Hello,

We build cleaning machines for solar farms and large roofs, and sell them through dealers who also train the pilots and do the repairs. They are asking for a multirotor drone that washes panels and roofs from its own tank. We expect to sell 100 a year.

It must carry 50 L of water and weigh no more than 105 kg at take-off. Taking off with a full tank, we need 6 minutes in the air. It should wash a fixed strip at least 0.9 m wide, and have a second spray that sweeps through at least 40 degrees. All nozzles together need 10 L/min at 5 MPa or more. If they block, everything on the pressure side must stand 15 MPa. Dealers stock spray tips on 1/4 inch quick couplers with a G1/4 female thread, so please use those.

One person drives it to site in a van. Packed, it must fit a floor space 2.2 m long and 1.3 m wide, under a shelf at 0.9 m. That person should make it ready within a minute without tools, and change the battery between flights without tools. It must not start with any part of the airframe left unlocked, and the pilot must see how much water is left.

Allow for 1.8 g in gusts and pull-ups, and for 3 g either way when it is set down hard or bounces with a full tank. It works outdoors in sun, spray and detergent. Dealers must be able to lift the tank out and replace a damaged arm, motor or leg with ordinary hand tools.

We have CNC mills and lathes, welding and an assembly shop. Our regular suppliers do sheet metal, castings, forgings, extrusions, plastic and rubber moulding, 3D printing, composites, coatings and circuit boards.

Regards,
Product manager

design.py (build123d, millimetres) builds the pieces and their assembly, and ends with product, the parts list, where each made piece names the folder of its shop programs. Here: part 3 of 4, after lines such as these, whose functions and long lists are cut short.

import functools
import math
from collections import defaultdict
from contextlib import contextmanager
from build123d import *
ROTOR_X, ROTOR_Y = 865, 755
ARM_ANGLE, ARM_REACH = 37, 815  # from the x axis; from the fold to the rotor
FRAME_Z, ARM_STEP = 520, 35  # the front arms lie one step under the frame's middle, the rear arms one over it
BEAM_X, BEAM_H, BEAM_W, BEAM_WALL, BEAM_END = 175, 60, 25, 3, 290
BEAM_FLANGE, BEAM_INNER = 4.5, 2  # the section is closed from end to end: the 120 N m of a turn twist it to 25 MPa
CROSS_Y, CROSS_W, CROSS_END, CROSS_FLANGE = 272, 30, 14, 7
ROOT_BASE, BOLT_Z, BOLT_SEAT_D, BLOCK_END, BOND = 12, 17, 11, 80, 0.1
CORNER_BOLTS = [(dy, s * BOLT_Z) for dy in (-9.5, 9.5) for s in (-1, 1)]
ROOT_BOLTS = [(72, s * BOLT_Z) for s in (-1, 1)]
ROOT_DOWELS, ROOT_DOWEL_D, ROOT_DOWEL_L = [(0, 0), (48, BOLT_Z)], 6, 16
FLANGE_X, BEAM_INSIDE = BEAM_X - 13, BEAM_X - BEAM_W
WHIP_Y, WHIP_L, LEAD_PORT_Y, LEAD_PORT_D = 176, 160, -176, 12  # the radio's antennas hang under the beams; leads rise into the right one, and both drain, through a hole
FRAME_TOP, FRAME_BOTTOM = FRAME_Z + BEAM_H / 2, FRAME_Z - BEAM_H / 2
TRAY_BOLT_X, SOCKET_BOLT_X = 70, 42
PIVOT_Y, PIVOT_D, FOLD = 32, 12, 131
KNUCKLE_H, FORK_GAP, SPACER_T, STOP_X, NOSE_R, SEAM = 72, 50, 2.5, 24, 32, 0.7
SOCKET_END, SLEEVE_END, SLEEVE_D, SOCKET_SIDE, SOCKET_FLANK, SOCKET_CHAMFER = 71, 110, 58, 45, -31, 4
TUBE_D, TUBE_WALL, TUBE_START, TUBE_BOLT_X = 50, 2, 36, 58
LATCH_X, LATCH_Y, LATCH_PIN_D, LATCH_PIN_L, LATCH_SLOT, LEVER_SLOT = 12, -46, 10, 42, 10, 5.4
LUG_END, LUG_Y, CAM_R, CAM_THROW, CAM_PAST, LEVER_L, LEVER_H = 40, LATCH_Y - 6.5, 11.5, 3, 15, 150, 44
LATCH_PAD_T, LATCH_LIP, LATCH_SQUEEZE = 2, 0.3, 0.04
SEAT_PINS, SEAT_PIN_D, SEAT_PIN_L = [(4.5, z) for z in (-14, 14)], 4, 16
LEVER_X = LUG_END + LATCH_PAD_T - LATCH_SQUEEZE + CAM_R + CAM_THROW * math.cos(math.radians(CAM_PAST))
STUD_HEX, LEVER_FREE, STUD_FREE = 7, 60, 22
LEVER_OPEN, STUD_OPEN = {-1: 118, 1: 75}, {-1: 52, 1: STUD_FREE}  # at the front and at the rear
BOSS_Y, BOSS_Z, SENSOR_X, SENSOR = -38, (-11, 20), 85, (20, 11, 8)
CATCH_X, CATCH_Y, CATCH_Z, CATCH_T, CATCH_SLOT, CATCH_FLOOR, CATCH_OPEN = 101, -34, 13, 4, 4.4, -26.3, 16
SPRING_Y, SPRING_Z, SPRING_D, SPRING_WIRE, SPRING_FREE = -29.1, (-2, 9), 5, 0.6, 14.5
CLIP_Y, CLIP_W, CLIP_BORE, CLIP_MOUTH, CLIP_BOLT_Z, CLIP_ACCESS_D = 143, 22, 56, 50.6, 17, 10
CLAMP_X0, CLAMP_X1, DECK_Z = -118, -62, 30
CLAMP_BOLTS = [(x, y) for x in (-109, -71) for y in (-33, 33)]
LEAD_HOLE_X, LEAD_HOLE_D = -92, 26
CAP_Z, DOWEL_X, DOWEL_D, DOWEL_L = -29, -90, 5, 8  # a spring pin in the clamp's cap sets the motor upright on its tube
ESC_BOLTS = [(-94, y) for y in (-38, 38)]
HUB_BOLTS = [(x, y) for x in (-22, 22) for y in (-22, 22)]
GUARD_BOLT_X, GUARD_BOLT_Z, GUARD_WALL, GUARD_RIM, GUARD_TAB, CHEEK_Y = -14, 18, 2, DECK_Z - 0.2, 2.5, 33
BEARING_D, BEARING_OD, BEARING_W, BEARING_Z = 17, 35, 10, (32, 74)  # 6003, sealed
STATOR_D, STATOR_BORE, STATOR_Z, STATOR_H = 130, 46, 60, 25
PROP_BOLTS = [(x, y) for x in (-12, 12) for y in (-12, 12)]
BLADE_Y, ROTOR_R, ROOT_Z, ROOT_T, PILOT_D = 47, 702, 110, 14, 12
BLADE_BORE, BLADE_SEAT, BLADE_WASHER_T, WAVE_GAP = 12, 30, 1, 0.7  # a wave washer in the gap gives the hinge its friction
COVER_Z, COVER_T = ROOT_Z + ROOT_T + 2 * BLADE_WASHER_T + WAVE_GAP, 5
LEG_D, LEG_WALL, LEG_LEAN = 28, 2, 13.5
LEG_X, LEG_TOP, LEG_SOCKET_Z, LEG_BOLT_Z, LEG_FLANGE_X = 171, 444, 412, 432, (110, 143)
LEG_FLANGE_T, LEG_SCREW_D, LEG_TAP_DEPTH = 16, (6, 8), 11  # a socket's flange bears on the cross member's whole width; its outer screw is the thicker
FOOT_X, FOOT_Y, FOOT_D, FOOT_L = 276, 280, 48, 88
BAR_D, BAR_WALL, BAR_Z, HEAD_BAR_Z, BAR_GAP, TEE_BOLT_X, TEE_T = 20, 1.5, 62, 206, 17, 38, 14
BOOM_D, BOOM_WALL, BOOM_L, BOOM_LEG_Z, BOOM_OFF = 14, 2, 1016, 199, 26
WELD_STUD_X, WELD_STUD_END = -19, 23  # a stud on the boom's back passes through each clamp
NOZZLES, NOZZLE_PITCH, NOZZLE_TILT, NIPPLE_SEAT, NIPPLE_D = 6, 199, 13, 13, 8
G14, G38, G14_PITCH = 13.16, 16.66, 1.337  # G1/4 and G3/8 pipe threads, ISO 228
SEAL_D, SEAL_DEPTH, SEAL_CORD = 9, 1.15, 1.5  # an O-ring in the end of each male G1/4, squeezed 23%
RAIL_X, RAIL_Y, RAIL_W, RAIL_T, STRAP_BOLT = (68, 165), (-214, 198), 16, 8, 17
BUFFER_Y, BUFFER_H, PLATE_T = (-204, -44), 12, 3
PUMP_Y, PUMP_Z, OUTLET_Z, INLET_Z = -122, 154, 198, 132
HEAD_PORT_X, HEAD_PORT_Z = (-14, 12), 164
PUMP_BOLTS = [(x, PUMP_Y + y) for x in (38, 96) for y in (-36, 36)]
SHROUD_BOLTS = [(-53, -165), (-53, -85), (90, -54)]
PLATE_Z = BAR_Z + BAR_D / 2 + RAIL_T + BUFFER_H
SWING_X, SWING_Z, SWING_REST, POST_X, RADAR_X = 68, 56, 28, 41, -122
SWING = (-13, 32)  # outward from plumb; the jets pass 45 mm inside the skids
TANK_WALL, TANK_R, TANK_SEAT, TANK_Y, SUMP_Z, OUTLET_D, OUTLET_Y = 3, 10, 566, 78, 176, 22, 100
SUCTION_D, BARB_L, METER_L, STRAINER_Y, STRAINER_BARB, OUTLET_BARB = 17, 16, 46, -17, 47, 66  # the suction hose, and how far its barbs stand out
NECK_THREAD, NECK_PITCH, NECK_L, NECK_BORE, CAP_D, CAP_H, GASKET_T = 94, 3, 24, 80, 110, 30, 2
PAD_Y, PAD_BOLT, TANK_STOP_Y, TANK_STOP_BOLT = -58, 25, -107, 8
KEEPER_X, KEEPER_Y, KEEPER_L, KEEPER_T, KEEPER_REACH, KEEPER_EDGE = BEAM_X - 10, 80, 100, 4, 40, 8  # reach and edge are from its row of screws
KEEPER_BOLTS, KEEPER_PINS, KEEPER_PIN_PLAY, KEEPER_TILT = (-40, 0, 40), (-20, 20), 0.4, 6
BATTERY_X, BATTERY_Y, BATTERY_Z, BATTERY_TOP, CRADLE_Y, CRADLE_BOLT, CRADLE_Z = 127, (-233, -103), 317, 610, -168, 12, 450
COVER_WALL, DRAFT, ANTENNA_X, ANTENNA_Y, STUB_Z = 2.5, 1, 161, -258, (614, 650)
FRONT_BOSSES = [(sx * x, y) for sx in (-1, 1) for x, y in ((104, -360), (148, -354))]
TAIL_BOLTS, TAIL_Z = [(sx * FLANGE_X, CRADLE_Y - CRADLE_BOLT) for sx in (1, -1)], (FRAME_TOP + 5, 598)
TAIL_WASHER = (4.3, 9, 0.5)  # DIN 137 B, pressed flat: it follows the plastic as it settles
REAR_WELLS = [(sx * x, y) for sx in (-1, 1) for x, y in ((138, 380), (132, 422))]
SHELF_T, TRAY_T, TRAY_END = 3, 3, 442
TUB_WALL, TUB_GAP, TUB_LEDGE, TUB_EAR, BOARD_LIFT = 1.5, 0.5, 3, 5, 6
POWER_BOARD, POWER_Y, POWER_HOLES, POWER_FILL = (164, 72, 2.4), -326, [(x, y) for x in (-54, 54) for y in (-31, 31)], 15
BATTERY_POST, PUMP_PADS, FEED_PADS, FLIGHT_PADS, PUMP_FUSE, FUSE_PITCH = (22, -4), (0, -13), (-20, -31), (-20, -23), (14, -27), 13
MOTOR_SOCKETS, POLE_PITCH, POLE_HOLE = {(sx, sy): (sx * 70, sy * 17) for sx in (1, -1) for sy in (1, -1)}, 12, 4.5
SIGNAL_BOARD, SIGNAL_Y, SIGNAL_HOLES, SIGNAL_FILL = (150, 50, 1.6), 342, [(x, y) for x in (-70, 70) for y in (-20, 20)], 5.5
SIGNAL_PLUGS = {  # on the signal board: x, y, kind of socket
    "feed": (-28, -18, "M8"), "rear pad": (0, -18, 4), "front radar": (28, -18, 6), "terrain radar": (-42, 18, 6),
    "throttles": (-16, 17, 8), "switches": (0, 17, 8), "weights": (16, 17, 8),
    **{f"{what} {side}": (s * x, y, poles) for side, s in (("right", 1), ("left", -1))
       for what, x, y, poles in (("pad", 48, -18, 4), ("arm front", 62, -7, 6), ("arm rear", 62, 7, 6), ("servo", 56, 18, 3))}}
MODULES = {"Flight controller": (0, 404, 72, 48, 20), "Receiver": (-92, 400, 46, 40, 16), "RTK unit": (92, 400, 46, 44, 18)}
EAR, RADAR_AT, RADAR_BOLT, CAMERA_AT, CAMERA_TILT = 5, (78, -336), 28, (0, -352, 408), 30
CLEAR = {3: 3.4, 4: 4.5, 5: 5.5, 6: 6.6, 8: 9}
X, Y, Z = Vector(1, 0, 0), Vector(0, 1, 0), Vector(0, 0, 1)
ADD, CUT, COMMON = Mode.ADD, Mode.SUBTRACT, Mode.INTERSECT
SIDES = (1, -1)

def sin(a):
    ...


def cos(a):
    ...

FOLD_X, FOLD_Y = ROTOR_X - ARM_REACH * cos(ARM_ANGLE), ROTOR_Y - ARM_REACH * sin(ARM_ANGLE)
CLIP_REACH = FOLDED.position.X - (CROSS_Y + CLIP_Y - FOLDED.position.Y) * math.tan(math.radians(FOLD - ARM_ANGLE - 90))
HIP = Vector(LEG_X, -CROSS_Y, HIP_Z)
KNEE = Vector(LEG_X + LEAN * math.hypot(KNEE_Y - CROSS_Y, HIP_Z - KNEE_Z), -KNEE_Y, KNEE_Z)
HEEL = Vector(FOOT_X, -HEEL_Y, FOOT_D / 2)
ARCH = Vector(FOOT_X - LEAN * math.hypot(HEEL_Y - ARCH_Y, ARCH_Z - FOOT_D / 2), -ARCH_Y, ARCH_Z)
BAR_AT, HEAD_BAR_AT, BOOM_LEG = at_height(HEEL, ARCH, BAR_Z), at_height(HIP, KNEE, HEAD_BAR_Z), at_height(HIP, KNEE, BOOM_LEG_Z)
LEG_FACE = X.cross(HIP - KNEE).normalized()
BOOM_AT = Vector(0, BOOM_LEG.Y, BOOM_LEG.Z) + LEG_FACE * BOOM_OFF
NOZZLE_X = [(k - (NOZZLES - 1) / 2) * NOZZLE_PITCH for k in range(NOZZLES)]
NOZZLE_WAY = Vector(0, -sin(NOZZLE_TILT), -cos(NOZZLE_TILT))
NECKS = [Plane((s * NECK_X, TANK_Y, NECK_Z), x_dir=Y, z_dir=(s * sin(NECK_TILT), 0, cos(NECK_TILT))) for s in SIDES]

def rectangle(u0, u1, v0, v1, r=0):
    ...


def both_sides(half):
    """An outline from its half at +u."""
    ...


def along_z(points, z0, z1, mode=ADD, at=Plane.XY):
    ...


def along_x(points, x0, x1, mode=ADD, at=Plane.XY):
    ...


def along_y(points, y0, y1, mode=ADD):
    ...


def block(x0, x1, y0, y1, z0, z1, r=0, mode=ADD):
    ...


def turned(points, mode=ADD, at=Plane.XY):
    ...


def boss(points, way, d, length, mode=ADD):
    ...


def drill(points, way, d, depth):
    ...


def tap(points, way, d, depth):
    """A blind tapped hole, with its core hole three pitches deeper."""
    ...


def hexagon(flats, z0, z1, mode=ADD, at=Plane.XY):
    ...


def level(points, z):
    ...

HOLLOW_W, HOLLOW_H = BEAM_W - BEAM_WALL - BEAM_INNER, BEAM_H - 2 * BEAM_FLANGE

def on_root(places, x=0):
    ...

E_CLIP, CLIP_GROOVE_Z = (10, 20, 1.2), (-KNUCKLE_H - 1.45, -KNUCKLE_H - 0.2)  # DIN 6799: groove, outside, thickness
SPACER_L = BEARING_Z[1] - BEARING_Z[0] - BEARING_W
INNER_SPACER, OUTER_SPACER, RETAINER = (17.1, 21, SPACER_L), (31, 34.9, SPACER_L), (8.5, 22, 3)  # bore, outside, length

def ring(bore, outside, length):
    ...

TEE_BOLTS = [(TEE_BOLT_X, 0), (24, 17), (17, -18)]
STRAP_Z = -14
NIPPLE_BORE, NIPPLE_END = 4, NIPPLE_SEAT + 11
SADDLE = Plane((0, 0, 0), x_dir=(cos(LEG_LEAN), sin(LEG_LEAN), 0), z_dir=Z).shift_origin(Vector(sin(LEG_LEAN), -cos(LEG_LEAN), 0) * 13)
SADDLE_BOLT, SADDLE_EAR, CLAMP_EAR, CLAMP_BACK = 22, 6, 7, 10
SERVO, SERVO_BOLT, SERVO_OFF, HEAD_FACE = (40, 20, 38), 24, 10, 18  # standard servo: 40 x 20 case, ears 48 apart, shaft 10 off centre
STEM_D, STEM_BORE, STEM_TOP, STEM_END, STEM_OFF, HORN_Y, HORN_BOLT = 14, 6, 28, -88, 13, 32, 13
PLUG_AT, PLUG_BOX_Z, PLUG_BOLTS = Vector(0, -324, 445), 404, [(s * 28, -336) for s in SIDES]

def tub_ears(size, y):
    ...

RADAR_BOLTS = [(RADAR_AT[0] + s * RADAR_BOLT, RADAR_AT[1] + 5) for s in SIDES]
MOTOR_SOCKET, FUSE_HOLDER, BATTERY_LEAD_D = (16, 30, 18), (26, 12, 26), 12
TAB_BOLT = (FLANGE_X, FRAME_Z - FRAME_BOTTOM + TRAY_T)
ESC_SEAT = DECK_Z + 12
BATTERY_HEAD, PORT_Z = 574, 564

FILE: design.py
def make_battery():
    (y0, y1), x = BATTERY_Y, BATTERY_X
    with BuildPart() as part:
        block(-x, x, y0, y1, BATTERY_Z, BATTERY_HEAD, 3)
        for k in range(-6, 7):
            along_y(rectangle(k * 18 - 2, k * 18 + 2, BATTERY_Z + 10, BATTERY_HEAD - 20), y0, y0 + 3, CUT)
        for s in SIDES:
            block(s * x, s * (x + 9), CRADLE_Y - 10, CRADLE_Y + 10, CRADLE_Z + 10, BATTERY_HEAD)
            for y in (-205, -140):
                block(s * (x - 2), s * x, y - 2, y + 2, BATTERY_Z + 4, CRADLE_Z, mode=CUT)
        along_z(both_sides([(80, -284, 6), (90, -252), (x, -236, 6), (x, y1, 6)]), BATTERY_HEAD, BATTERY_TOP - 6)
        along_z(both_sides([(70, -262, 6), (x - 8, -228, 6), (x - 8, y1 - 8, 6)]), BATTERY_TOP - 6, BATTERY_TOP + 4)
        block(-78, 78, -206, -150, BATTERY_TOP - 26, BATTERY_TOP + 4, 6, CUT)
        along_x(rectangle(-200, -182, BATTERY_TOP - 2, BATTERY_TOP + 8, 3), -84, 84)  # handle
        along_x(rectangle(-288, -266, BATTERY_TOP - 12, BATTERY_TOP + 4, 6), -34, 34)  # latch button
        drill([(s * 27, -288, BATTERY_TOP - 5) for s in SIDES], Y, 4, 2)  # the button's screws
        drill([(s * (x - 8), y0, z) for s in SIDES for z in (BATTERY_Z + 12, BATTERY_Z + 62)], Y, 6, 2)  # the case's screws
        with BuildPart(mode=CUT):  # the seam over its base
            block(-x - 1, x + 1, y0 - 1, y1 + 1, BATTERY_Z + 36, BATTERY_Z + 37.5)
            block(1 - x, x - 1, y0 + 1, y1 - 1, BATTERY_Z, BATTERY_HEAD, 2, CUT)
        for s in SIDES:  # a blade contact for each pole
            block(s * 4, s * 26, -CROSS_Y - 5, -CROSS_Y + 5, PORT_Z - 8, BATTERY_HEAD)
        along_x([(-286, BATTERY_TOP - 8), (-286, PORT_Z + 1), (-284.4, PORT_Z + 1), (-284.4, PORT_Z), (-287, PORT_Z - 5), (-288, PORT_Z - 5), (-288, BATTERY_TOP - 8)], -10, 10)  # latch hook
    return part.part


def make_battery_socket():
    with BuildPart() as part:
        block(-SOCKET_BOLT_X - 7, SOCKET_BOLT_X + 7, -11, 11, 0, 5, 3)
        block(-34, 34, -11, 11, 0, BATTERY_HEAD - FRAME_TOP - 1, 2)  # the guides carry the battery
        block(-12, 12, -13.2, -11, PORT_Z + 1 - FRAME_TOP, PORT_Z + 5 - FRAME_TOP)
        for s in SIDES:
            block(s * 4, s * 26, -5, 5, PORT_Z - 9 - FRAME_TOP, 30, mode=CUT)
        drill([(s * SOCKET_BOLT_X, 0, 0) for s in SIDES], Z, CLEAR[4], 5)
    return part.part


def make_weighing_pad():
    with BuildPart() as part:
        block(-PAD_BOLT - 7, PAD_BOLT + 7, -11, 11, 0, 5, 3)
        block(-16, 16, -9, 9, 0, 13, 2)
        block(-19, 19, -11, 11, 12, TANK_SEAT - FRAME_TOP, 3)  # a platform wide enough for the tank's wall
        drill([(s * PAD_BOLT, 0, 0) for s in SIDES], Z, CLEAR[4], 5)
    return part.part


def module(name):
    _, _, length, width, height = MODULES[name]
    with BuildPart() as part:
        block(-length / 2 - 2 * EAR, length / 2 + 2 * EAR, -8, 8, 0, 3, 3)
        block(-length / 2, length / 2, -width / 2, width / 2, 0, height, 4)
        x, y = length / 2 - 7, -width / 2
        along_z([(-x, y + 4), (x, y + 4), (x, y + 10), (x - 2, y + 12), (-x, y + 12)], height - 5, height, CUT)  # keyed sockets
        drill([(s * (length / 2 + EAR), 0, 0) for s in SIDES], Z, CLEAR[3], 3)
    return part.part


def make_flight_controller():
    return module("Flight controller")


def make_receiver():
    return module("Receiver")


def make_rtk_unit():
    return module("RTK unit")

def make_rtk_antenna():
    with BuildPart() as part:
        turned([(0, 0), (14, 0, 2), (14, -48), (5, -48), (5, -56), (0, -56)])
    return part.part


def make_radio_antenna():
    with BuildPart() as part:
        turned([(0, BEAM_FLANGE), (4, BEAM_FLANGE), (4, 0), (7, 0), (7, -16), (5, -22), (4.5, -WHIP_L, 3), (0, -WHIP_L)])
    return part.part


def make_grommet():
    r, t = LEAD_PORT_D / 2, BEAM_FLANGE
    with BuildPart() as part:
        turned([(r - 1.4, -1.5), (r + 2.5, -1.5), (r + 2.5, 0), (r, 0), (r, t), (r + 0.6, t), (r - 0.4, t + 2), (r - 1.4, t + 2)])
    return part.part


def make_front_radar():
    """Hangs by its foot under the shelf, and looks toward -y through the cover's wall."""
    with BuildPart() as part:
        along_y(rectangle(-38, 38, -37, -1, 5), -15, 0)
        block(-33, 33, -1, 10, -3, 0)
        drill([(s * RADAR_BOLT, 5, 0) for s in SIDES], -Z, CLEAR[3], 3)
    return part.part


def make_terrain_radar():
    with BuildPart() as part:
        block(-32, 32, -26, 26, 0, 22, 8)
        tap([(0, s * STRAP_BOLT, 0) for s in SIDES], Z, 4, 9)
    return part.part


def make_camera():  # its origin lies on its screw
    with BuildPart() as part:
        block(-9.8, 9.8, -5, 14, 0, 22, 1)
        boss([(0, -1, 15)], (0, -cos(CAMERA_TILT), -sin(CAMERA_TILT)), 12, 13)
        tap([(0, 0, 0)], Z, 3, 5)
    return part.part


def make_motor_socket():
    """Drawn with its angled plug in it, whose leads leave toward +x"""
    length, width, height = MOTOR_SOCKET
    with BuildPart() as part:
        block(-length / 2, length / 2, -width / 2, width / 2, 0, height)
        along_z([(-8, -14), (14, -14, 2), (14, 14, 2), (-4, 14), (-8, 10)], height, height + 14)  # the bevel is its key
        boss([(0, s * POLE_PITCH / 2, 0) for s in SIDES], -Z, POLE_HOLE - 0.2, 3.6)
    return part.part


def make_fuse_holder():
    length, width, height = FUSE_HOLDER
    with BuildPart() as part:
        block(-length / 2, length / 2, -width / 2, width / 2, 0, height - 8)
        block(-length / 2 - 1, length / 2 + 1, -width / 2 - 1, width / 2 + 1, height - 8, height, 2)  # its cap
        boss([(s * FUSE_PITCH / 2, 0, 0) for s in SIDES], -Z, 2.3, 3.6)
    return part.part


def make_pump_socket():
    with BuildPart() as part:
        block(-12, 12, -7, 7, 0, 22, 1)
        block(-10, 10, -5, 5, 0, 10, 2, CUT)
    return part.part


DRIVER_AT, DRIVER_BOLT = Vector(66, PUMP_Y, 200), 34


def make_pump():
    floor = PLATE_Z + PLATE_T
    with BuildPart() as part:
        along_x(rectangle(PUMP_Y - 46, PUMP_Y + 46, floor, DRIVER_AT.Z, 6), 26, 106)  # crankcase
        block(-26, 26, PUMP_Y - 44, PUMP_Y + 42, 114, 186, 6)  # valve head
        boss([(0, PUMP_Y - 30, OUTLET_Z - 6)], -Y, 30, 50)  # unloader
        boss([(0, PUMP_Y - 60, OUTLET_Z)], -Y, 20, 62)
        boss([(106, PUMP_Y, PUMP_Z)], X, 96, 14)  # the motor's stator
        boss([(120, PUMP_Y, PUMP_Z)], X, 98, 36)
        drill([(160, PUMP_Y, PUMP_Z)], -X, 15.1, 80)
        drill([(0, -244, OUTLET_Z)], Y, G14, 11)
        drill([(0, PUMP_Y + 42, INLET_Z)], -Y, G38, 11)
        drill([(x, PUMP_Y + 42, HEAD_PORT_Z) for x in HEAD_PORT_X], -Y, G14, 11)
        tap(level(PUMP_BOLTS, floor), Z, 5, 11)
        tap([DRIVER_AT + Y * s * DRIVER_BOLT for s in SIDES], -Z, 4, 8)
    return part.part


def make_pump_rotor():
    with BuildPart() as part:
        turned([(0, -30), (7.5, -30), (7.5, 36), (50, 36), (50, 0), (56, 0), (56, 12), (55.3, 12.5), (56, 13), (56, 43), (53, 46), (6, 46), (6, 44), (0, 44)])
        with Locations((0, 0, 45)), PolarLocations(13, 4):
            Cylinder(2, 4, mode=CUT)
    return part.part


def make_pump_driver():
    with BuildPart() as part:
        block(-10, 10, -DRIVER_BOLT - 6, DRIVER_BOLT + 6, 0, 5, 3)
        block(-24, 30, -28, 28, 0, 22, 3)
        drill([(0, s * DRIVER_BOLT, 0) for s in SIDES], Z, CLEAR[4], 5)
    return part.part


def make_buffer():
    with BuildPart() as part:
        turned([(0, -7), (2.5, -7), (2.5, 0), (10, 0), (10, BUFFER_H), (0, BUFFER_H)])
        drill([(0, 0, BUFFER_H)], -Z, 5, 7)
    return part.part


def hose_nut(end):
    """Clamps the suction hose on the barb that ends in this plane."""
    turned([(6, -BARB_L - 6), (11, -BARB_L - 6), (11, -3), (SUCTION_D / 2, -3), (SUCTION_D / 2, -BARB_L), (6, -BARB_L)], at=end)


def make_flow_meter():  # G3/8 male at both ends
    with BuildPart() as part:
        turned([(5, -10), (G38 / 2, -10), (G38 / 2, 0), (14, 0), (14, METER_L, 2), (G38 / 2, METER_L), (G38 / 2, METER_L + 10), (5, METER_L + 10)])
    return part.part


STRAINER_SIDE = STRAINER_Y - (PUMP_Y + 42 + METER_L)


def make_line_strainer():
    """Its origin lies where its ports' axes cross; the bowl screws off downward."""
    with BuildPart() as part:
        block(-17, 17, -STRAINER_SIDE, STRAINER_SIDE, -14, 13, 5)
        turned([(0, -14), (18, -14), (18, -24), (16, -25), (16, -68, 8), (0, -68)])
        boss([(0, 0, 0)], -X, 13, STRAINER_BARB)
        hose_nut(Plane((-STRAINER_BARB, 0, 0), x_dir=Y, z_dir=-X))
        turned([(0, 6), (9, 6), (9, -16), (13.5, -16), (13.5, -65, 6), (0, -65)], CUT)
        drill([(0, 0, 0)], -X, 10, STRAINER_BARB)
        drill([(0, 0, 0)], -Y, 10, STRAINER_SIDE)
        drill([(0, -STRAINER_SIDE, 0)], Y, G38, 10.5)
    return part.part


def make_tank_outlet():
    """Drawn with the hose's plug in its quick coupling, which shuts when the plug is pulled"""
    z = INLET_Z - SUMP_Z
    with BuildPart() as part:
        turned([(0, TANK_WALL), (OUTLET_D / 2, TANK_WALL), (OUTLET_D / 2, 0), (18, 0), (18, -6), (11, -6), (11, z - 12), (0, z - 12)])
        boss([(-6, 0, z)], -X, 24, 34)
        block(-38, -28, -6, 6, z + 8, z + 16, 2)  # thumb latch
        boss([(0, 0, z)], -X, 13, OUTLET_BARB)
        hose_nut(Plane((-OUTLET_BARB, 0, z), x_dir=Y, z_dir=-X))
        drill([(0, 0, z - 5)], Z, 12, 60)
        drill([(0, 0, z)], -X, 10, OUTLET_BARB)
    return part.part


def make_coupler():
    """1/4 inch quick coupler, G1/4 female."""
    with BuildPart() as part:
        turned([(G14 / 2, 0), (9.5, 0), (9.5, 10), (8.3, 11), (8.3, 15), (10, 16), (10, 22), (9.3, 23), (10, 24), (10, 29), (9, 30), (5.9, 30), (5.9, 14), (3, 14), (3, 11), (G14 / 2, 11)])
    return part.part


def make_nozzle_tip():
    with BuildPart() as part:
        turned([(2, 14), (5.9, 14), (5.9, 30), (9, 30), (13.5, 37), (13.5, 40), (11, 40), (6, 35), (0.275, 35), (0.275, 33), (2, 31)])
    return part.part


ELBOW_Z = 26


def make_elbow():
    """G1/4 female swivel elbow, crimped on its hose."""
    with BuildPart() as part:
        turned([(G14 / 2, 0), (9, 0), (9, 34, 2), (0, 34), (0, ELBOW_Z + 3), (3, ELBOW_Z + 3), (3, 11), (G14 / 2, 11)])
        boss([(0, 6, ELBOW_Z)], Y, 15, 20)
        drill([(0, 0, ELBOW_Z)], Y, 5, 26)
    return part.part


def make_hose_union():
    """G1/4 male hose end."""
    with BuildPart() as part:
        turned([(3, -10), (G14 / 2, -10), (G14 / 2, 0), (7.5, 0), (7.5, 34), (3, 34)])
        hexagon(17, 0, 10)
        drill([(0, 0, 0)], Z, 6, 10)
    return part.part


def make_servo():  # its origin lies on the shaft, under the ears
    length, width, height = SERVO
    with BuildPart() as part:
        block(-width / 2, width / 2, SERVO_OFF - length / 2, SERVO_OFF + length / 2, 9 - height, 9, 1)
        block(-9, 9, SERVO_OFF - SERVO_BOLT - 4, SERVO_OFF + SERVO_BOLT + 4, 0, 2.5, 1)
        drill([(0, SERVO_OFF + s * SERVO_BOLT, 0) for s in SIDES], Z, 3.2, 3)
        drill([(0, 0, 9)], -Z, 6.1, 8)
    return part.part


def make_servo_horn():
    with BuildPart() as part:
        boss([(0, 0, 1)], Z, 6, 9)
        block(-17, 17, -6, 6, 9.1, HORN_Y - HEAD_FACE, 5)
        drill([(s * HORN_BOLT, 0, 9) for s in SIDES], Z, 3, 6)
    return part.part


# ---- Standard parts. Every screw that has no lock nut or spring washer goes in with thread-locker.
HEADS = {"ISO4762": {3: (5.5, 3), 4: (7, 4), 5: (8.5, 5), 6: (10, 6), 8: (13, 8)}, "ISO7380": {4: (7.6, 2.2), 5: (9.5, 2.75)}, "TAPPING": {2.9: (5.5, 2.4)}}
NUTS = {4: (7, 3.2, 5), 5: (8, 4.7, 6.2)}


def make_screw(kind, d, length):
    across, high = HEADS[kind][d]
    r, tip = across / 2, 0.8 * d if kind == "TAPPING" else min(0.12 * d, 0.6)
    head = [(r, 0.9 * high), (r - 0.1 * high, high)] if kind == "ISO4762" else [(r, 0.15 * high), (0.9 * r, 0.4 * high), (0.4 * r + 0.2, high)]
    with BuildPart() as part:
        turned([(0, -length), (max(d / 2 - tip, 0.3), -length), (d / 2, tip - length), (d / 2, 0), (r, 0), *head, (0, high)])
        hexagon(0.75 * d if kind == "ISO4762" else 0.55 * d, 0.45 * high, high, CUT)
    return part.part


def make_nut(d):
    flats, body, high = NUTS[d]
    with BuildPart() as part:
        hexagon(flats, 0, body)
        boss([(0, 0, body)], Z, flats - 0.5, high - body)
        drill([(0, 0, 0)], Z, d, high)
    return part.part


def make_o_ring():
    with BuildPart() as part:
        Torus((SEAL_D - SEAL_CORD) / 2, SEAL_CORD / 2)
    return part.part


def make_spring_pin(d, length):
    r = d / 2
    with BuildPart() as part:
        turned([(0.6 * r, 0), (r - 0.4, 0), (r, 0.8), (r, length - 0.8), (r - 0.4, length), (0.6 * r, length)])
        block(-0.3, 0.3, 0, r, 0, length, mode=CUT)
    return part.part


def make_dowel():
    with BuildPart() as part:
        boss([(0, 0, 0)], Z, ROOT_DOWEL_D, ROOT_DOWEL_L)
        chamfer(part.edges().filter_by(GeomType.CIRCLE), ROOT_DOWEL_D / 10)
    return part.part


def make_e_clip():
    groove, outside, thickness = E_CLIP
    with BuildPart() as part:
        add(ring(groove, outside, thickness))
        block(0, outside, -0.425 * groove, 0.425 * groove, 0, thickness, mode=CUT)
    return part.part


def make_weld_stud():
    """As welded on the boom, whose axis is its x axis."""
    with BuildPart() as part:
        turned([(0, 0), (2.75, 0), (2.75, BOOM_D / 2 + 1), (2, BOOM_D / 2 + 1), (2, WELD_STUD_END - 0.5), (1.5, WELD_STUD_END), (0, WELD_STUD_END)])
        drill([(-5, 0, 0)], X, BOOM_D, 10)
    return part.part


def make_insert(d, length):
    with BuildPart() as part:
        turned(rectangle(d / 2, d / 2 + 0.5, -length, 0))
    return part.part


# ---- Where each copy stands, in the order in which it is fitted
AT, BODIES, STEPS, STOWED = defaultdict(list), defaultdict(list, frame=[]), [[]], {}
JOINS, JOINTS, STOPS, DRIVES, BENDS, SPRINGS = [], [], [], [], [], []


def facing(origin, z_dir, x_dir=None):
    return Plane(origin, x_dir=x_dir, z_dir=z_dir).location


def way_of(place, local):
    return Plane(place).from_local_coords(local) - place.position


def spot(place, local):
    return Plane(place).from_local_coords(local)


def stand(name, place, body="frame"):
    AT[name].append(place)
    BODIES[body].append(f"{name}-{len(AT[name])}")
    return BODIES[body][-1]


def step(copies, way=None, travel=0, **how):
    STEPS[-1].append({"put": copies, **({"from": list(way), "travel": travel} if way else {}), **how})


def put(name, place, way=None, travel=0, body="frame", **how):
    copy = stand(name, place, body)
    step([copy], way, travel, **how)
    return copy


def fasten(name, points, way, body="frame", place=Location(), travel=0):
    """Screws, nuts or inserts that bear at the points and come from that way; with a travel of their own, one by one."""
    length = float(name.rpartition("x")[2]) if "x" in name else 8
    copies = [stand(name, place * facing(p, way), body) for p in points]
    for some in [[copy] for copy in copies] if travel else [copies]:
        step(some, way_of(place, way), travel or length + 2)
    return copies


def inserts(name, points, way, into, body="frame", place=Location()):
    for copy in fasten(name, points, way, body, place):
        join(copy, into, "press")  # they are knurled and melted in


def join(a, b, how):
    JOINS.append([a, b, how])


def hinge(name, on, at, axis, **more):
    JOINTS.append({"name": name, "type": "hinge", "on": on, "moves": name, "at": list(at), "axis": list(axis), **more})


@contextmanager
def aside(name, way, travel):
    STEPS.append([])
    yield
    steps = STEPS.pop()
    STEPS[-1].append({"group": name, "steps": steps})
    step([f"@{name}"], way, travel)


CORNERS = {"front right": (1, -1), "front left": (-1, -1), "rear right": (1, 1), "rear left": (-1, 1)}


def arm_places(sx, sy):
    """The root's place, the fold's axes (y toward the pivot) and the motor's (z up)."""
    z, out = FRAME_Z + sy * ARM_STEP, Vector(sx * cos(ARM_ANGLE), sy * sin(ARM_ANGLE), 0)
    root = Pos(sx * BEAM_X, sy * CROSS_Y, z) * Rot(90 + 90 * sy, 0, 0)
    return root, facing((sx * FOLD_X, sy * FOLD_Y, z), Z * (-sx * sy), out), facing((sx * ROTOR_X, sy * ROTOR_Y, z), Z, out)


def fit_frame():
    put("Cross member", Pos(0, -CROSS_Y, FRAME_Z))
    for sx, side in zip(SIDES, ("right", "left")):
        with aside(f"{side} beam", X * sx, 40):
            beam = put(f"Side beam {side}", Pos(sx * BEAM_X, 0, FRAME_Z))
            for sy in (-1, 1):
                place = arm_places(sx, sy)[0] * Pos(-sx * (BEAM_WALL + HOLLOW_W / 2), 0, ARM_STEP)
                join(put("Corner block", place, Y * sy, 110), beam, "glue")  # epoxy; it cures on pins through the dowels' holes
            for dy in KEEPER_PINS:
                join(put("Spring pin", Pos(sx * KEEPER_X, KEEPER_Y + dy, FRAME_BOTTOM + BEAM_FLANGE - DOWEL_L), -Z, 12), beam, "press")
        put("Radio antenna", Pos(sx * FLANGE_X, WHIP_Y, FRAME_BOTTOM), -Z, 10)
    join(put("Grommet", Pos(FLANGE_X, LEAD_PORT_Y, FRAME_BOTTOM), -Z, 10), "Side beam right-1", "press")
    put("Cross member", Pos(0, CROSS_Y, FRAME_Z), Y, 50)
    for corner, (sx, sy) in CORNERS.items():
        root = arm_places(sx, sy)[0]
        with aside(f"{corner} root", X * sx, 30):
            fork = put("Hinge root right" if sx > 0 else "Hinge root left", root)
            for p in on_root(ROOT_DOWELS, sx * ROOT_DOWEL_L / 2):
                join(put("Dowel", root * facing(p, X * -sx), X * -sx, 12), fork, "press")
        fasten("Screw M6x50", on_root(CORNER_BOLTS, sx * ROOT_BASE), X * sx, place=root, travel=120)
        fasten("Screw M6x30", on_root(ROOT_BOLTS, sx * ROOT_BASE), X * sx, place=root, travel=120)
        clip = Pos(sx * BEAM_X, sy * CLIP_Y, FRAME_Z) * Rot(0, 0, 90 - 90 * sx) * Rot(90 + 90 * sy, 0, 0)
        with aside(f"clip {len(AT['Arm clip']) + 1}", X * sx, 30):
            ring_of_clip = put("Arm clip", clip)
            inserts("Insert M4x6", [(0, 0, s * CLIP_BOLT_Z) for s in SIDES], -X, ring_of_clip, place=clip)
            join(put("Clip liner", clip * facing((CLIP_REACH, 0, ARM_STEP), Y, X), Y, 30), ring_of_clip, "glue")
        fasten("Button screw M4x10", [(-BEAM_WALL, 0, s * CLIP_BOLT_Z) for s in SIDES], -X, place=clip, travel=50)
    for name, y, bolts in (("Battery guide", CRADLE_Y, [CRADLE_BOLT]), ("Tank stop", TANK_STOP_Y, [TANK_STOP_BOLT, -TANK_STOP_BOLT])):  # a guide's front screw comes with the cover
        for s in SIDES:
            put(name, Pos(s * FLANGE_X, y, FRAME_TOP) * Rot(0, 0, 90 - 90 * s), Z, 120)
        fasten("Button screw M4x10", [(s * FLANGE_X, y + dy, FRAME_TOP + 5) for s in SIDES for dy in bolts], Z)
    for pad in [Pos(s * FLANGE_X, PAD_Y, FRAME_TOP) * Rot(0, 0, 90) for s in SIDES] + [Pos(0, CROSS_Y, FRAME_TOP)]:
        put("Weighing pad", pad, Z, 20)
        fasten("Button screw M4x10", [(s * PAD_BOLT, 0, 5) for s in SIDES], Z, place=pad)
    put("Battery socket", Pos(0, -CROSS_Y, FRAME_TOP), Z, 30)
    fasten("Button screw M4x10", [(s * SOCKET_BOLT_X, -CROSS_Y, FRAME_TOP + 5) for s in SIDES], Z)
    for sx, sy in CORNERS.values():
        socket = Pos(sx * LEG_X, sy * CROSS_Y, FRAME_BOTTOM) * Rot(0, 0, 90 - 90 * sx)
        put("Leg socket", socket, -Z, 20)
        for x, d in zip(LEG_FLANGE_X, LEG_SCREW_D):
            fasten(f"Screw M{d}x25", [(x - LEG_X, 0, -LEG_FLANGE_T)], -Z, place=socket)


def fit_landing_gear():
    for k, s in enumerate(SIDES, 1):
        with aside(f"leg {k}", -Z, 40):
            leg = put("Landing tube", Rot(0, 0, 90 - 90 * s))
            for t in SIDES:
                join(put("Foot", facing((s * FOOT_X, t * FOOT_Y, FOOT_D / 2), Y), along=leg), leg, "glue")
        for t in SIDES:
            fasten("Screw M5x45", [(s * LEG_X, t * (CROSS_Y + 19), LEG_BOLT_Z)], Y * t)
            fasten("Lock nut M5", [(s * LEG_X, t * (CROSS_Y - 19), LEG_BOLT_Z)], Y * -t)
    for name, end, rise, sy in (("Crossbar", BAR_AT, ARCH - HEEL, -1), ("Crossbar", BAR_AT, ARCH - HEEL, 1), ("Head bar", HEAD_BAR_AT, HIP - KNEE, 1)):
        up = Vector(0, -sy * rise.Y, rise.Z).normalized()
        out = X.cross(up) * -sy
        put(name, facing((0, -sy * end.Y, end.Z), out, X), out, 30)
        for s in SIDES:
            tee = facing((s * end.X, -sy * end.Y, end.Z), (X * -s).cross(up), X * -s)
            for half, way in (("Tee half a", Z), ("Tee half b", -Z)):
                put(half, tee, way_of(tee, way), 25)
            side = math.copysign(1, way_of(tee, Z).dot(out))
            fasten("Screw M4x35", level(TEE_BOLTS, side * TEE_T), Z * side, place=tee, travel=60)
            fasten("Lock nut M4", level(TEE_BOLTS, -side * TEE_T), Z * -side, place=tee)


def fit_seal(place, body):
    put("O-ring", place * Pos(0, 0, NIPPLE_END - NIPPLE_SEAT - SEAL_DEPTH / 2), way_of(place, Z), 5, body)


def fit_elbow(place, body="frame"):
    fit_seal(place, body)
    put("Hose elbow", place, way_of(place, Z), 15, body)


def fit_nozzle(place, body="frame"):
    fit_seal(place, body)
    step([stand("Coupler", place, body), stand("Nozzle tip", place, body)], way_of(place, Z), 15)


def fit_strap(tube, x, y, z, turn=0):
    strap = Pos(x, y, z) * Rot(turn, 0, 0)
    join(put("Bar strap", strap, way_of(strap, -Z), 30), tube, "clamp")
    fasten("Screw M4x30", [(0, s * STRAP_BOLT, STRAP_Z) for s in SIDES], -Z, place=strap)


def fit_wash_gear():
    rail_z, floor = BAR_Z + BAR_D / 2, PLATE_Z + PLATE_T
    for x in RAIL_X:
        put("Pump rail", Pos(x, 0, rail_z), Z, 20)
        for k, s in enumerate(SIDES, 1):
            fit_strap(f"Crossbar-{k}", x, s * BAR_AT.Y, BAR_Z)
    buffers = [(x, y) for x in RAIL_X for y in BUFFER_Y]
    step([stand("Rubber buffer", Pos(x, y, rail_z + RAIL_T)) for x, y in buffers], Z, 12)
    with aside("pump", Z, 40):
        put("Pump plate", Pos(0, 0, PLATE_Z))
        step([stand("Pump", Location()), stand("Pump rotor", facing((120, PUMP_Y, PUMP_Z), X) * Pos(0, 0, 0.5), "pump")], Z, 20)
        fasten("Screw M5x12", level(PUMP_BOLTS, PLATE_Z), -Z)
        put("Pump driver", Pos(DRIVER_AT), Z, 20)
        fasten("Button screw M4x10", [DRIVER_AT + Vector(0, s * DRIVER_BOLT, 5) for s in SIDES], Z)
        put("Flow meter", facing((0, PUMP_Y + 42, INLET_Z), Y), Y, 15)
        put("Line strainer", Pos(0, STRAINER_Y, INLET_Z), Y, 15)
        put("Hose union", facing((0, -244, OUTLET_Z), -Y), -Y, 15)
        step([stand("Hose union", facing((x, PUMP_Y + 42, HEAD_PORT_Z), Y)) for x in HEAD_PORT_X], Y, 15)
    fasten("Button screw M5x8", level(buffers, floor), Z, travel=30)
    put("Pump shroud", Location(), Z, 160)
    fasten("Screw M3x6", level(SHROUD_BOLTS, floor + COVER_WALL), Z)
    hinge("pump", "frame", (120, PUMP_Y, PUMP_Z), X)
    # 11 L/min at 5.7 MPa takes 4.2 N m. The driver holds its input to 25 A, so with nozzles blocked the motor slows, and opens the unloader with 11 N m (52 A in the phases) at 1200 rpm.
    DRIVES.append({"joint": "pump", "by": ["Pump-1", "Pump rotor-1"], "rated": 5, "peak": 11, "speed": 2800 * 6})

    clamps = []
    for s, name in ((1, "Boom clamp right"), (-1, "Boom clamp left")):
        clamp = facing((s * BOOM_LEG.X, BOOM_LEG.Y, BOOM_LEG.Z), LEG_FACE, X)
        ears = clamp * Pos(s * SADDLE.origin.X, SADDLE.origin.Y) * Rot(0, 0, s * LEG_LEAN)
        clamps.append(put(name, clamp, LEG_FACE, 25))
        join(put("Boom clamp cap", ears * Rot(180, 0, 0), -LEG_FACE, 25), f"Landing tube-{len(clamps)}", "clamp")
        fasten("Screw M4x20", [(t * SADDLE_BOLT, 0, CLAMP_EAR) for t in SIDES], Z, place=ears)
        fasten("Lock nut M4", [(t * SADDLE_BOLT, 0, -SADDLE_EAR) for t in SIDES], -Z, place=ears)
    with aside("boom", LEG_FACE, 25):
        boom = put("Boom", Pos(BOOM_AT))
        outlets = [facing(BOOM_AT + X * x, NOZZLE_WAY) for x in NOZZLE_X]
        for place in outlets + [Pos(BOOM_AT)]:
            join(put("Boom nipple", place, way_of(place, Z), 8), boom, "weld")  # TIG
        for s in SIDES:
            join(put("Boom plug", facing(BOOM_AT + X * s * BOOM_L / 2, X * s), X * s, 8), boom, "weld")  # TIG
        studs = [BOOM_AT + X * s * (BOOM_LEG.X + WELD_STUD_X) for s in SIDES]
        for p in studs:
            join(put("Weld stud", facing(p, -LEG_FACE, X), -LEG_FACE, 8), boom, "weld")  # stud welder
        for place in outlets:
            fit_nozzle(place * Pos(0, 0, NIPPLE_SEAT))
        fit_elbow(Pos(BOOM_AT + Z * NIPPLE_SEAT))
    for clamp in clamps:
        join(boom, clamp, "snap")  # the jaws place it; the studs hold it
    fasten("Lock nut M4", [p - LEG_FACE * (BOOM_OFF - CLAMP_BACK) for p in studs], -LEG_FACE)

    head = Pos(0, -HEAD_BAR_AT.Y, HEAD_BAR_Z) * Rot(0, 0, 180)
    with aside("swinging head", Z, 30):
        inserts("Insert M4x6", [(s * POST_X, t * STRAP_BOLT, BAR_D / 2) for s in SIDES for t in SIDES], -Z, put("Head box", head), place=head)
        for s, name in ((-1, "swing right"), (1, "swing left")):
            servo = head * facing((s * SWING_X, HEAD_FACE, SWING_Z), Y, -X)
            horn = servo * Rot(0, 0, -s * SWING_REST)
            pair = [stand("Servo", servo), stand("Servo horn", horn, name)]
            step(pair, -Y, 40)
            fasten("Tapping screw 2.9x9.5", [(0, SERVO_OFF + t * SERVO_BOLT, 2.5) for t in SIDES], Z, place=servo)
            holder = horn * Pos(0, 0, HORN_Y - HEAD_FACE)
            grip = put("Stem holder", holder, -Y, 15, name)
            fasten("Screw M3x8", [(t * HORN_BOLT, 0, 4) for t in SIDES], Z, name, holder)
            stem = holder * facing((0, 0, STEM_OFF), Y, X * -1)
            join(put("Stem", stem, way_of(stem, -Z), 45, name), grip, "glue")
            fit_nozzle(stem * facing((0, 0, STEM_END + 11), -Z), name)
            fit_elbow(stem * Pos(0, 0, STEM_TOP - 11), name)
            hinge(name, "frame", servo.position, Y * s, range=[end - SWING_REST for end in SWING])
            DRIVES.append({"joint": name, "by": pair, "rated": 0.5, "peak": 1.6, "speed": 300})
    for s in SIDES:
        fit_strap("Head bar-1", s * POST_X, -HEAD_BAR_AT.Y, HEAD_BAR_Z)
    put("Terrain radar", facing((RADAR_X, -HEAD_BAR_AT.Y, HEAD_BAR_Z - BAR_D / 2), -Z, X), -Z, 20)
    fit_strap("Head bar-1", RADAR_X, -HEAD_BAR_AT.Y, HEAD_BAR_Z, 180)


BOARD_Z = FRAME_BOTTOM + BOARD_LIFT


def fit_board(name, y, size, parts=()):
    """Lays a board on its tub's ledges, pots it, and screws the tub down."""
    top = Pos(0, y, BOARD_Z + size[2])
    with aside(f"{name.lower()} module", Z, 20):
        shell = put(f"{name} tub", Pos(0, y, FRAME_BOTTOM))
        with aside(f"{name.lower()} board", Z, 40):
            board = put(f"{name} board", Pos(0, y, BOARD_Z))
            for part, place in parts:
                join(put(part, top * place, Z, 10), board, "solder")
        join(board, shell, "glue")  # by the resin
        join(put(f"{name} potting", top, in_place="poured"), shell, "glue")
    fasten("Screw M3x6", level(tub_ears(size, y), FRAME_BOTTOM + 3), Z)


def fit_electronics():
    with aside("power shelf", -Y, 120):
        box = put("Plug box", Location())
        inserts("Insert M4x6", level(PLUG_BOLTS, FRAME_BOTTOM - SHELF_T), Z, box)
        join(put("Pump socket", facing(PLUG_AT, -Y, X), Y, 35), box, "glue")
        put("Camera", Pos(CAMERA_AT), -Y, 35)
        fasten("Screw M3x8", level([CAMERA_AT], PLUG_BOX_Z), -Z)
        put("Power shelf", Pos(0, 0, FRAME_BOTTOM - SHELF_T), Z, 10)
        fasten("Button screw M4x10", level(PLUG_BOLTS, FRAME_BOTTOM), Z)
        radar = Pos(*RADAR_AT, FRAME_BOTTOM - SHELF_T)
        put("Front radar", radar, -Z, 20)
        fasten("Screw M3x6", level(RADAR_BOLTS, radar.position.Z - 3), -Z)
        sockets = [("Motor socket", Pos(at) * Rot(0, 0, 90 - 90 * sx)) for (sx, _), at in MOTOR_SOCKETS.items()]
        fit_board("Power", POWER_Y, POWER_BOARD, [*sockets, ("Fuse holder", Pos(PUMP_FUSE))])
    fasten("Screw M5x12", [(s * TRAY_BOLT_X, -CROSS_Y, FRAME_BOTTOM - SHELF_T) for s in SIDES], -Z)
    under = FRAME_BOTTOM - TRAY_T
    with aside("avionics", Y, 60):
        put("Avionics tray", Pos(0, 0, under))
        for name, (x, y, length, _, _) in MODULES.items():
            put(name, Pos(x, y, FRAME_BOTTOM), Z, 25)
            fasten("Screw M3x6", [(x + s * (length / 2 + EAR), y, FRAME_BOTTOM + 3) for s in SIDES], Z)
        fit_board("Signal", SIGNAL_Y, SIGNAL_BOARD)
    fasten("Button screw M4x10", [(s * TAB_BOLT[0], BEAM_END + TRAY_T, under + TAB_BOLT[1]) for s in SIDES], Y)
    fasten("Button screw M5x10", [(s * TRAY_BOLT_X, CROSS_Y, under) for s in SIDES], -Z)
    with aside("front cover", Z, 180):
        cover = put("Front cover", Location())
        inserts("Insert M5x8", level(FRONT_BOSSES, FRAME_BOTTOM), -Z, cover)
        for s in SIDES:
            join(put("RTK antenna", Pos(s * ANTENNA_X, ANTENNA_Y, STUB_Z[1] - COVER_WALL), -Z, 70), cover, "glue")
    fasten("Screw M5x12", level(FRONT_BOSSES, FRAME_BOTTOM - SHELF_T), -Z)
    seat = TAIL_Z[0] + COVER_WALL
    step([stand("Spring washer M4", Pos(p)) for p in level(TAIL_BOLTS, seat)], Z, 70)
    fasten("Button screw M4x14", level(TAIL_BOLTS, seat + TAIL_WASHER[2]), Z, travel=70)
    put("Rear cover", Location(), Z, 180)
    fasten("Screw M4x12", level(REAR_WELLS, FRAME_BOTTOM + COVER_WALL), Z, travel=200)
    fasten("Lock nut M4", level(REAR_WELLS, under), -Z, travel=70)

def fit_arm(corner):
    sx, sy = CORNERS[corner]
    _, fold, motor = arm_places(sx, sy)
    arm, rotor, stud, lever, catch = (f"{corner} {what}" for what in ("arm", "rotor", "latch", "lever", "catch"))
    out, pivot = way_of(fold, X), spot(fold, (0, PIVOT_Y, 0))
    with aside(arm, out, 70):
        put("Motor base", motor, body=arm)
        with aside(f"{corner} stator hub", Z, 10):
            hub = put("Stator hub", motor, body=arm)
            for z in BEARING_Z[::-1]:
                pair = [stand("Bearing outer ring", motor * Pos(0, 0, z), arm), stand("Bearing inner ring", motor * Pos(0, 0, z), rotor)]
                step(pair, -Z, 60)
                join(pair[0], hub, "press")
                if z == BEARING_Z[1]:
                    put("Outer spacer", motor * Pos(0, 0, z - SPACER_L), -Z, 50, arm)
                    put("Inner spacer", motor * Pos(0, 0, z - SPACER_L), -Z, 50, rotor)
        fasten("Screw M5x14", level(HUB_BOLTS, DECK_Z - 7), -Z, arm, motor)
        stator = put("Stator", motor, Z, 40, arm)
        join(stator, hub, "glue")
        with aside(rotor, Z, 70):
            bell = put("Motor bell", motor, body=rotor)
            magnets = put("Magnet ring", motor * Pos(0, 0, STATOR_Z - 2), -Z, 40, rotor)
            join(magnets, bell, "glue")
            put("Rotor shaft", motor, -Z, 60, rotor)
            put("Prop hub", motor, Z, 10, rotor)
            fasten("Screw M5x20", level(PROP_BOLTS, ROOT_Z - 2), Z, rotor, motor)
        put("Retainer", motor * Pos(0, 0, BEARING_Z[0] - RETAINER[2]), -Z, 30, rotor)
        fasten("Screw M8x16", [(0, 0, BEARING_Z[0] - RETAINER[2])], -Z, rotor, motor)  # thread-locked; it carries thrust and no torque
        tube = put("Arm tube", motor * Pos(-ARM_REACH, 0), -Z, 30, arm)
        with aside(f"{corner} motor cap", -Z, 30):
            cap = put("Motor cap", motor, body=arm)
            join(put("Spring pin", motor * Pos(DOWEL_X, 0, CAP_Z), -Z, 12, arm), cap, "press")
        join(cap, tube, "clamp")
        fasten("Screw M5x16", level(CLAMP_BOLTS, -8), -Z, arm, motor)
        with aside(f"{corner} guard", -Z, 100):
            join(put("Motor guard", motor, body=arm), put("Guard collar", motor, Z, 10, arm), "weld")  # hot-plate welded in a fixture
        for s in SIDES:
            fasten("Button screw M4x8", [(GUARD_BOLT_X, s * (CHEEK_Y + GUARD_TAB), GUARD_BOLT_Z)], Y * s, arm, motor, 70)
        put("Speed controller", motor, Z, 50, arm)
        fasten("Screw M4x20", level(ESC_BOLTS, ESC_SEAT), Z, arm, motor)
        socket = put("Arm socket", fold, -out, 80, arm)
        join(socket, tube, "glue")
        for s in SIDES:
            fasten("Button screw M5x14", [(TUBE_BOLT_X, 0, s * KNUCKLE_H / 2)], Z * s, arm, fold)
    step([stand("Fold washer", Pos(pivot + Z * z)) for z in (-FORK_GAP / 2, FORK_GAP / 2 - SPACER_T)], way_of(fold, Y), 30)
    put("Pivot pin", Pos(pivot + Z * KNUCKLE_H / 2), Z, 80)
    put("E-clip", facing(pivot + Z * (KNUCKLE_H / 2 + CLIP_GROOVE_Z[0]), Z, -way_of(fold, Y)), way_of(fold, Y), 20)
    put("Latch pin", fold * Pos(LATCH_X, LATCH_Y), Z * sy, 70, stud)
    put("Latch stud", fold * facing((LATCH_X - 4, LATCH_Y, 0), X, Y), out, 55, stud)  # a nylon patch keeps its setting, and lets it be set again
    pad = put("Latch pad", fold * facing((LUG_END, LATCH_Y, 0), X, Y), out, 22, arm)
    join(pad, socket, "glue")
    for y, z in SEAT_PINS:
        join(put("Spring pin 4x16", fold * facing((LUG_END + LATCH_PAD_T - 0.2, LATCH_Y + y, z), -X), out, 20, arm), socket, "press")
    with aside(lever, out, 20):
        cam = put("Latch lever", fold * Pos(LEVER_X, LATCH_Y), body=lever)
        put("Lever pin", fold * Pos(LEVER_X, LATCH_Y), Z, 50, stud)
    join(put("Arm sensor", fold * facing((SENSOR_X, SOCKET_FLANK, 0), -Y, X), way_of(fold, -Z), 45, arm), socket, "glue")
    spring = put("Catch spring", fold * Pos(CATCH_X, SPRING_Y, SPRING_Z[0]), way_of(fold, Z), 40, arm)
    hook = put("Safety catch", fold * facing((CATCH_X - CATCH_T / 2, CATCH_Y, CATCH_Z), X, Y), way_of(fold, Z), 30, catch)
    join(put("Spring pin 4x16", fold * facing((SLEEVE_END, CATCH_Y, CATCH_Z), -X), out, 18, arm), socket, "press")

    turn, blades = -sx * sy, {}  # seen from above, the front right rotor turns anticlockwise
    washers = [stand("Blade washer", motor * Pos(0, s * BLADE_Y, ROOT_Z), rotor) for s in SIDES]
    step(washers, Z, 10)
    step([stand("Blade bush", motor * Pos(0, s * BLADE_Y, ROOT_Z), rotor) for s in SIDES], Z, 10)
    stowed = {lever: LEVER_FREE, stud: STUD_FREE, rotor: 25 * turn * (sy > 0), **{f"{corner} blade {k}": 90 * s * sy for k, s in enumerate(SIDES, 1)}}
    STOWED.update(stowed)
    lifted = {catch: CATCH_OPEN}
    if sy < 0:  # the upper, rear arm folds first; the front blades trail outward until their arm has passed it
        stowed[arm.replace("front", "rear")] = FOLD
    hinge(arm, "frame", pivot, way_of(fold, Z), range=[0, FOLD], holds_by=[cam, pad], after={**lifted, **stowed})  # open, the latch holds it; folded, the other arm's clip
    hinge(stud, "frame", spot(fold, (LATCH_X, LATCH_Y, 0)), way_of(fold, -Z), range=[0, STUD_OPEN[sy]], after={**lifted, lever: LEVER_FREE}, holds_by=[cam, hook])
    hinge(lever, stud, spot(fold, (LEVER_X, LATCH_Y, 0)), way_of(fold, -Z), range=[0, LEVER_OPEN[sy]], after=lifted, holds_by=[cam, hook])
    hinge(catch, arm, spot(fold, (CATCH_X, CATCH_Y, CATCH_Z)), -out, range=[0, CATCH_OPEN])
    SPRINGS.append({"copy": spring, **{end: [body, list(spot(fold, (CATCH_X, SPRING_Y, z)))] for end, body, z in zip(("from", "to"), (arm, catch), SPRING_Z)}})
    hinge(rotor, arm, motor.position, Z)
    for k, s in enumerate(SIDES):
        name, root = f"{corner} blade {k + 1}", motor * Pos(0, s * BLADE_Y, ROOT_Z + BLADE_WASHER_T + ROOT_T / 2)
        blades[name] = put("Blade ccw" if turn > 0 else "Blade cw", root * Rot(0, 0, 90 * s), Z, 30, name)
        hinge(name, rotor, root.position, Z, range=[-100, 100], holds_by=[washers[k], blades[name]])
    for name, z in (("Blade washer", COVER_Z - WAVE_GAP - BLADE_WASHER_T), ("Wave washer", COVER_Z - WAVE_GAP)):
        step([stand(name, motor * Pos(0, s * BLADE_Y, z), rotor) for s in SIDES], Z, 10)
    put("Clamp cover", motor * Pos(0, 0, COVER_Z), Z, 10, rotor)
    fasten("Screw M8x30", [(0, s * BLADE_Y, COVER_Z + COVER_T) for s in SIDES], Z, rotor, motor)
    DRIVES.append({"joint": rotor, "by": [stator, magnets], "rated": 22.5, "peak": 37, "speed": 2300 * 6})  # loaded hover takes 19 N m (90 A in the phases), 1.8 g takes 34
    BENDS.append([f"Clip liner-{list(CORNERS.values()).index((sx, -sy)) + 1}", tube])
    STOPS.append({"joint": lever, "at": 0, "between": [cam, tube]})
    STOPS.extend({"joint": catch, "at": end, "between": [hook, socket]} for end in (0, CATCH_OPEN))


def fit_tank_and_battery():
    with aside("tank", Z, 460):
        tank = put("Tank", Location())
        join(put("Tank outlet", Pos(0, OUTLET_Y, SUMP_Z), -Z, 10), tank, "weld")  # spin-welded
        for neck in NECKS:
            join(put("Tank neck", neck.location, neck.z_dir, 10), tank, "weld")  # spin-welded
            with aside(f"cap {len(AT['Tank neck'])}", neck.z_dir, 30):
                put("Tank cap", neck.location)
                put("Cap gasket", neck.location * Pos(0, 0, NECK_L), -neck.z_dir, 30)
    for k in (1, 2, 3):
        join(tank, f"Weighing pad-{k}", "rests")  # the beams, the rear cross member and the two stops keep it in place, and the keepers keep it down
    for s in SIDES:  # a keeper goes into its groove aslant, and swings up onto its pins
        keeper = Pos(s * KEEPER_X, KEEPER_Y, FRAME_BOTTOM - KEEPER_T) * Rot(0, 0, 90 - 90 * s)
        tip, aslant = spot(keeper, (-KEEPER_REACH, 0, KEEPER_T / 2)), way_of(keeper, (cos(KEEPER_TILT), 0, -sin(KEEPER_TILT)))
        put("Tank keeper", keeper, aslant, 55, turn={"at": list(tip), "axis": list(Y * s), "angle": KEEPER_TILT})
        fasten("Button screw M4x10", [(0, y, 0) for y in KEEPER_BOLTS], -Z, place=keeper)
    join(put("Battery", Location(), Z, 310), "Battery socket-1", "snap")


def lay_out():
    fit_frame()
    fit_landing_gear()
    fit_wash_gear()
    fit_electronics()
    for corner in CORNERS:
        fit_arm(corner)
    fit_tank_and_battery()


# ---- Cables and hoses
CABLES = []


def run(d, *points, finish="black rubber"):
    """A cable along straight runs between the points, bent at each. A name among them is the body that carries the points after it."""
    body, nodes = "frame", []
    for p in points:
        if isinstance(p, str):
            body = p
        else:
            nodes.append((body, Vector(p)))
    ways = [(b - a).normalized() for (_, a), (_, b) in zip(nodes, nodes[1:])]
    through = [(*nodes[0], ways[0])]
    for (body, p), a, b in zip(nodes[1:], ways, ways[1:]):
        radius, half = 3.3 * d, a.get_angle(b) / 2
        reach = max(radius * sin(half) / cos(half), 2)
        bend = [(body, p - a * reach, a), (body, p + (b - a) * (reach / 2 / (1 + cos(half))), a + b), (body, p + b * reach, b)]
        through += [q for q in (bend if half > 15 else bend[::2]) if (q[1] - through[-1][1]).length > 1]
    through = [q for q in through if (q[1] - nodes[-1][1]).length > 1] + [(*nodes[-1], ways[-1])]
    CABLES.append({"d": d, "finish": finish, "through": [[b, [round(v, 2) for v in p], [round(v, 3) for v in way.normalized()]] for b, p, way in through]})


# Where each lead lies in a beam, as x and z, and where it leaves it
LANES = {"outer": (165.5, 527.3), "inner": (158.4, 527.3), "first": (166.5, 521), "rtk": (162, 521), "radio": (157.5, 521), "second": (162, 516.5), "pad": (157.5, 516.5), "arm": (165, 512.5)}
TURN_Y, TURN_SHIFT = 221, 36
COIL_R, COIL_PITCH, COIL_START, COIL_TURNS = 20, 120, 130, 2.5  # the leads lie coiled in each arm: 120 mm to spare, of which the fold draws 50
SIGNAL_TOP, POWER_TOP = BOARD_Z + SIGNAL_BOARD[2], BOARD_Z + POWER_BOARD[2]


def lane(name, sx, y):
    return Vector(sx * LANES[name][0], y, LANES[name][1])


def leave(name, sx, sy):
    """Out of a beam's end through its inner wall, to the cross member's window."""
    corner = lane(name, sx, sy * (TURN_Y + 0.4 * (LANES[name][0] - 158)))
    return [corner, corner + Vector(-sx * TURN_SHIFT, sy * 32, 0)]


def to_rear(name, sx, y, z):
    """Along a beam's rear end, through the cross member, and up to this height."""
    way = leave(name, sx, 1)
    return way + [Vector(way[-1].X, 286, way[-1].Z), Vector(way[-1].X - sx * 6, y, z)]


def plug(name, z):
    """Over a socket of the signal board, and down into it."""
    x, y, _ = SIGNAL_PLUGS[name]
    return [Vector(x, SIGNAL_Y + y, z), Vector(x, SIGNAL_Y + y, SIGNAL_TOP + 12)]


def module_plug(name, dx, z):
    """Over a module's socket, and down into it."""
    x, y, _, width, height = MODULES[name]
    return [Vector(x + dx, y + 8 - width / 2, z), Vector(x + dx, y + 8 - width / 2, FRAME_BOTTOM + height - 5)]


def wire_arm(corner):
    sx, sy = CORNERS[corner]
    root, fold, motor = arm_places(sx, sy)
    arm = f"{corner} arm"

    def in_arm(x, y, rise):
        return spot(fold, (x, y, 0)) - Z * sy * rise

    def in_root(x, y, z):
        return spot(root, (sx * x, y, z))

    def from_controller(x, y, rise, phase):
        quarters = round(4 * COIL_TURNS)
        coil = [in_arm(COIL_START + COIL_PITCH * k / 4, COIL_R * cos(phase + 90 * k), COIL_R * sin(phase + 90 * k)) for k in range(quarters, -1, -1)]
        far = COIL_START + COIL_PITCH * COIL_TURNS + 60
        return [arm, in_arm(ARM_REACH + x, -y, 0) + Z * DECK_Z, in_arm(ARM_REACH + x, -y, -rise), in_arm(far, -y, -rise), *coil, in_arm(80, y, rise), in_arm(40, y, rise), "frame"]

    x, y = MOTOR_SOCKETS[sx, sy]
    finishes = ("red rubber", "black rubber")[::sx * sy]  # red goes to plus: the front pole of a right socket, the rear pole of a left one
    for k, name, finish in zip((0, 1), ("outer", "inner"), finishes):
        way = from_controller(LEAD_HOLE_X, 3.7 - 7.4 * k, 0, 180 * k) + [in_arm(-12 - 6 * k, 12.5 - 8.5 * k, 15)]
        end = Vector(sx * (x * sx + 14), POWER_Y + y + (k - 0.5) * POLE_PITCH, POWER_TOP + 25)
        if sy < 0:
            turn = 130 - 7.4 * (1 - k)
            way += [in_root(0, 39 - 7.4 * k, 20.5), in_root(turn - BEAM_X, 39 - 7.4 * k, 20.5), in_root(turn - BEAM_X, -12, 20.5)]
            end = Vector(end.X, POWER_Y + y - (k - 0.5) * POLE_PITCH, end.Z)
        else:
            turn = 115 - 7.4 * k
            start, stop = lane(name, sx, 217.5 + 7.5 * k), lane(name, sx, -223 + 2.5 * k)
            way += [in_root(-1, 42 - 8 * k, 20), start, stop, Vector(sx * turn, -259 + 3.5 * k, stop.Z)]
        run(7, *way, Vector(sx * turn, end.Y, end.Z), end, finish=finish)
    way = from_controller(LEAD_HOLE_X + 7 * sy, 0, -6.5, 270) + [in_arm(-14, 8, 6)]
    if sy < 0:
        way += [in_root(2, 41, 13), lane("arm", sx, -219), *to_rear("arm", sx, 318, 527)]
    else:
        way += [in_root(2, 36, 13), in_root(-44, 33, 15), Vector(sx * 131, 296, 540), Vector(sx * 131, 335, 547)]
    run(5, *way, *plug(f"arm {corner}", way[-1].Z))
    rise_x = ARM_REACH + LEAD_HOLE_X - 7 * sy  # the sensor's cores join the signal lead at the controller
    way = [(SENSOR_X, SOCKET_FLANK, 0), (SENSOR_X, -17, 0), (100, -10, 10), (135, 0, 6.5), (400, 0, -6.5), (rise_x, 0, -6.5)]
    run(2.5, arm, *[in_arm(*p) for p in way], in_arm(rise_x, 0, 0) + Z * DECK_Z)
    for y in (-8, 0, 8):
        run(6, arm, *[spot(motor, p) for p in ((-77, y, 34), (-55, y, 34), (-55, y, STATOR_Z - 5))])
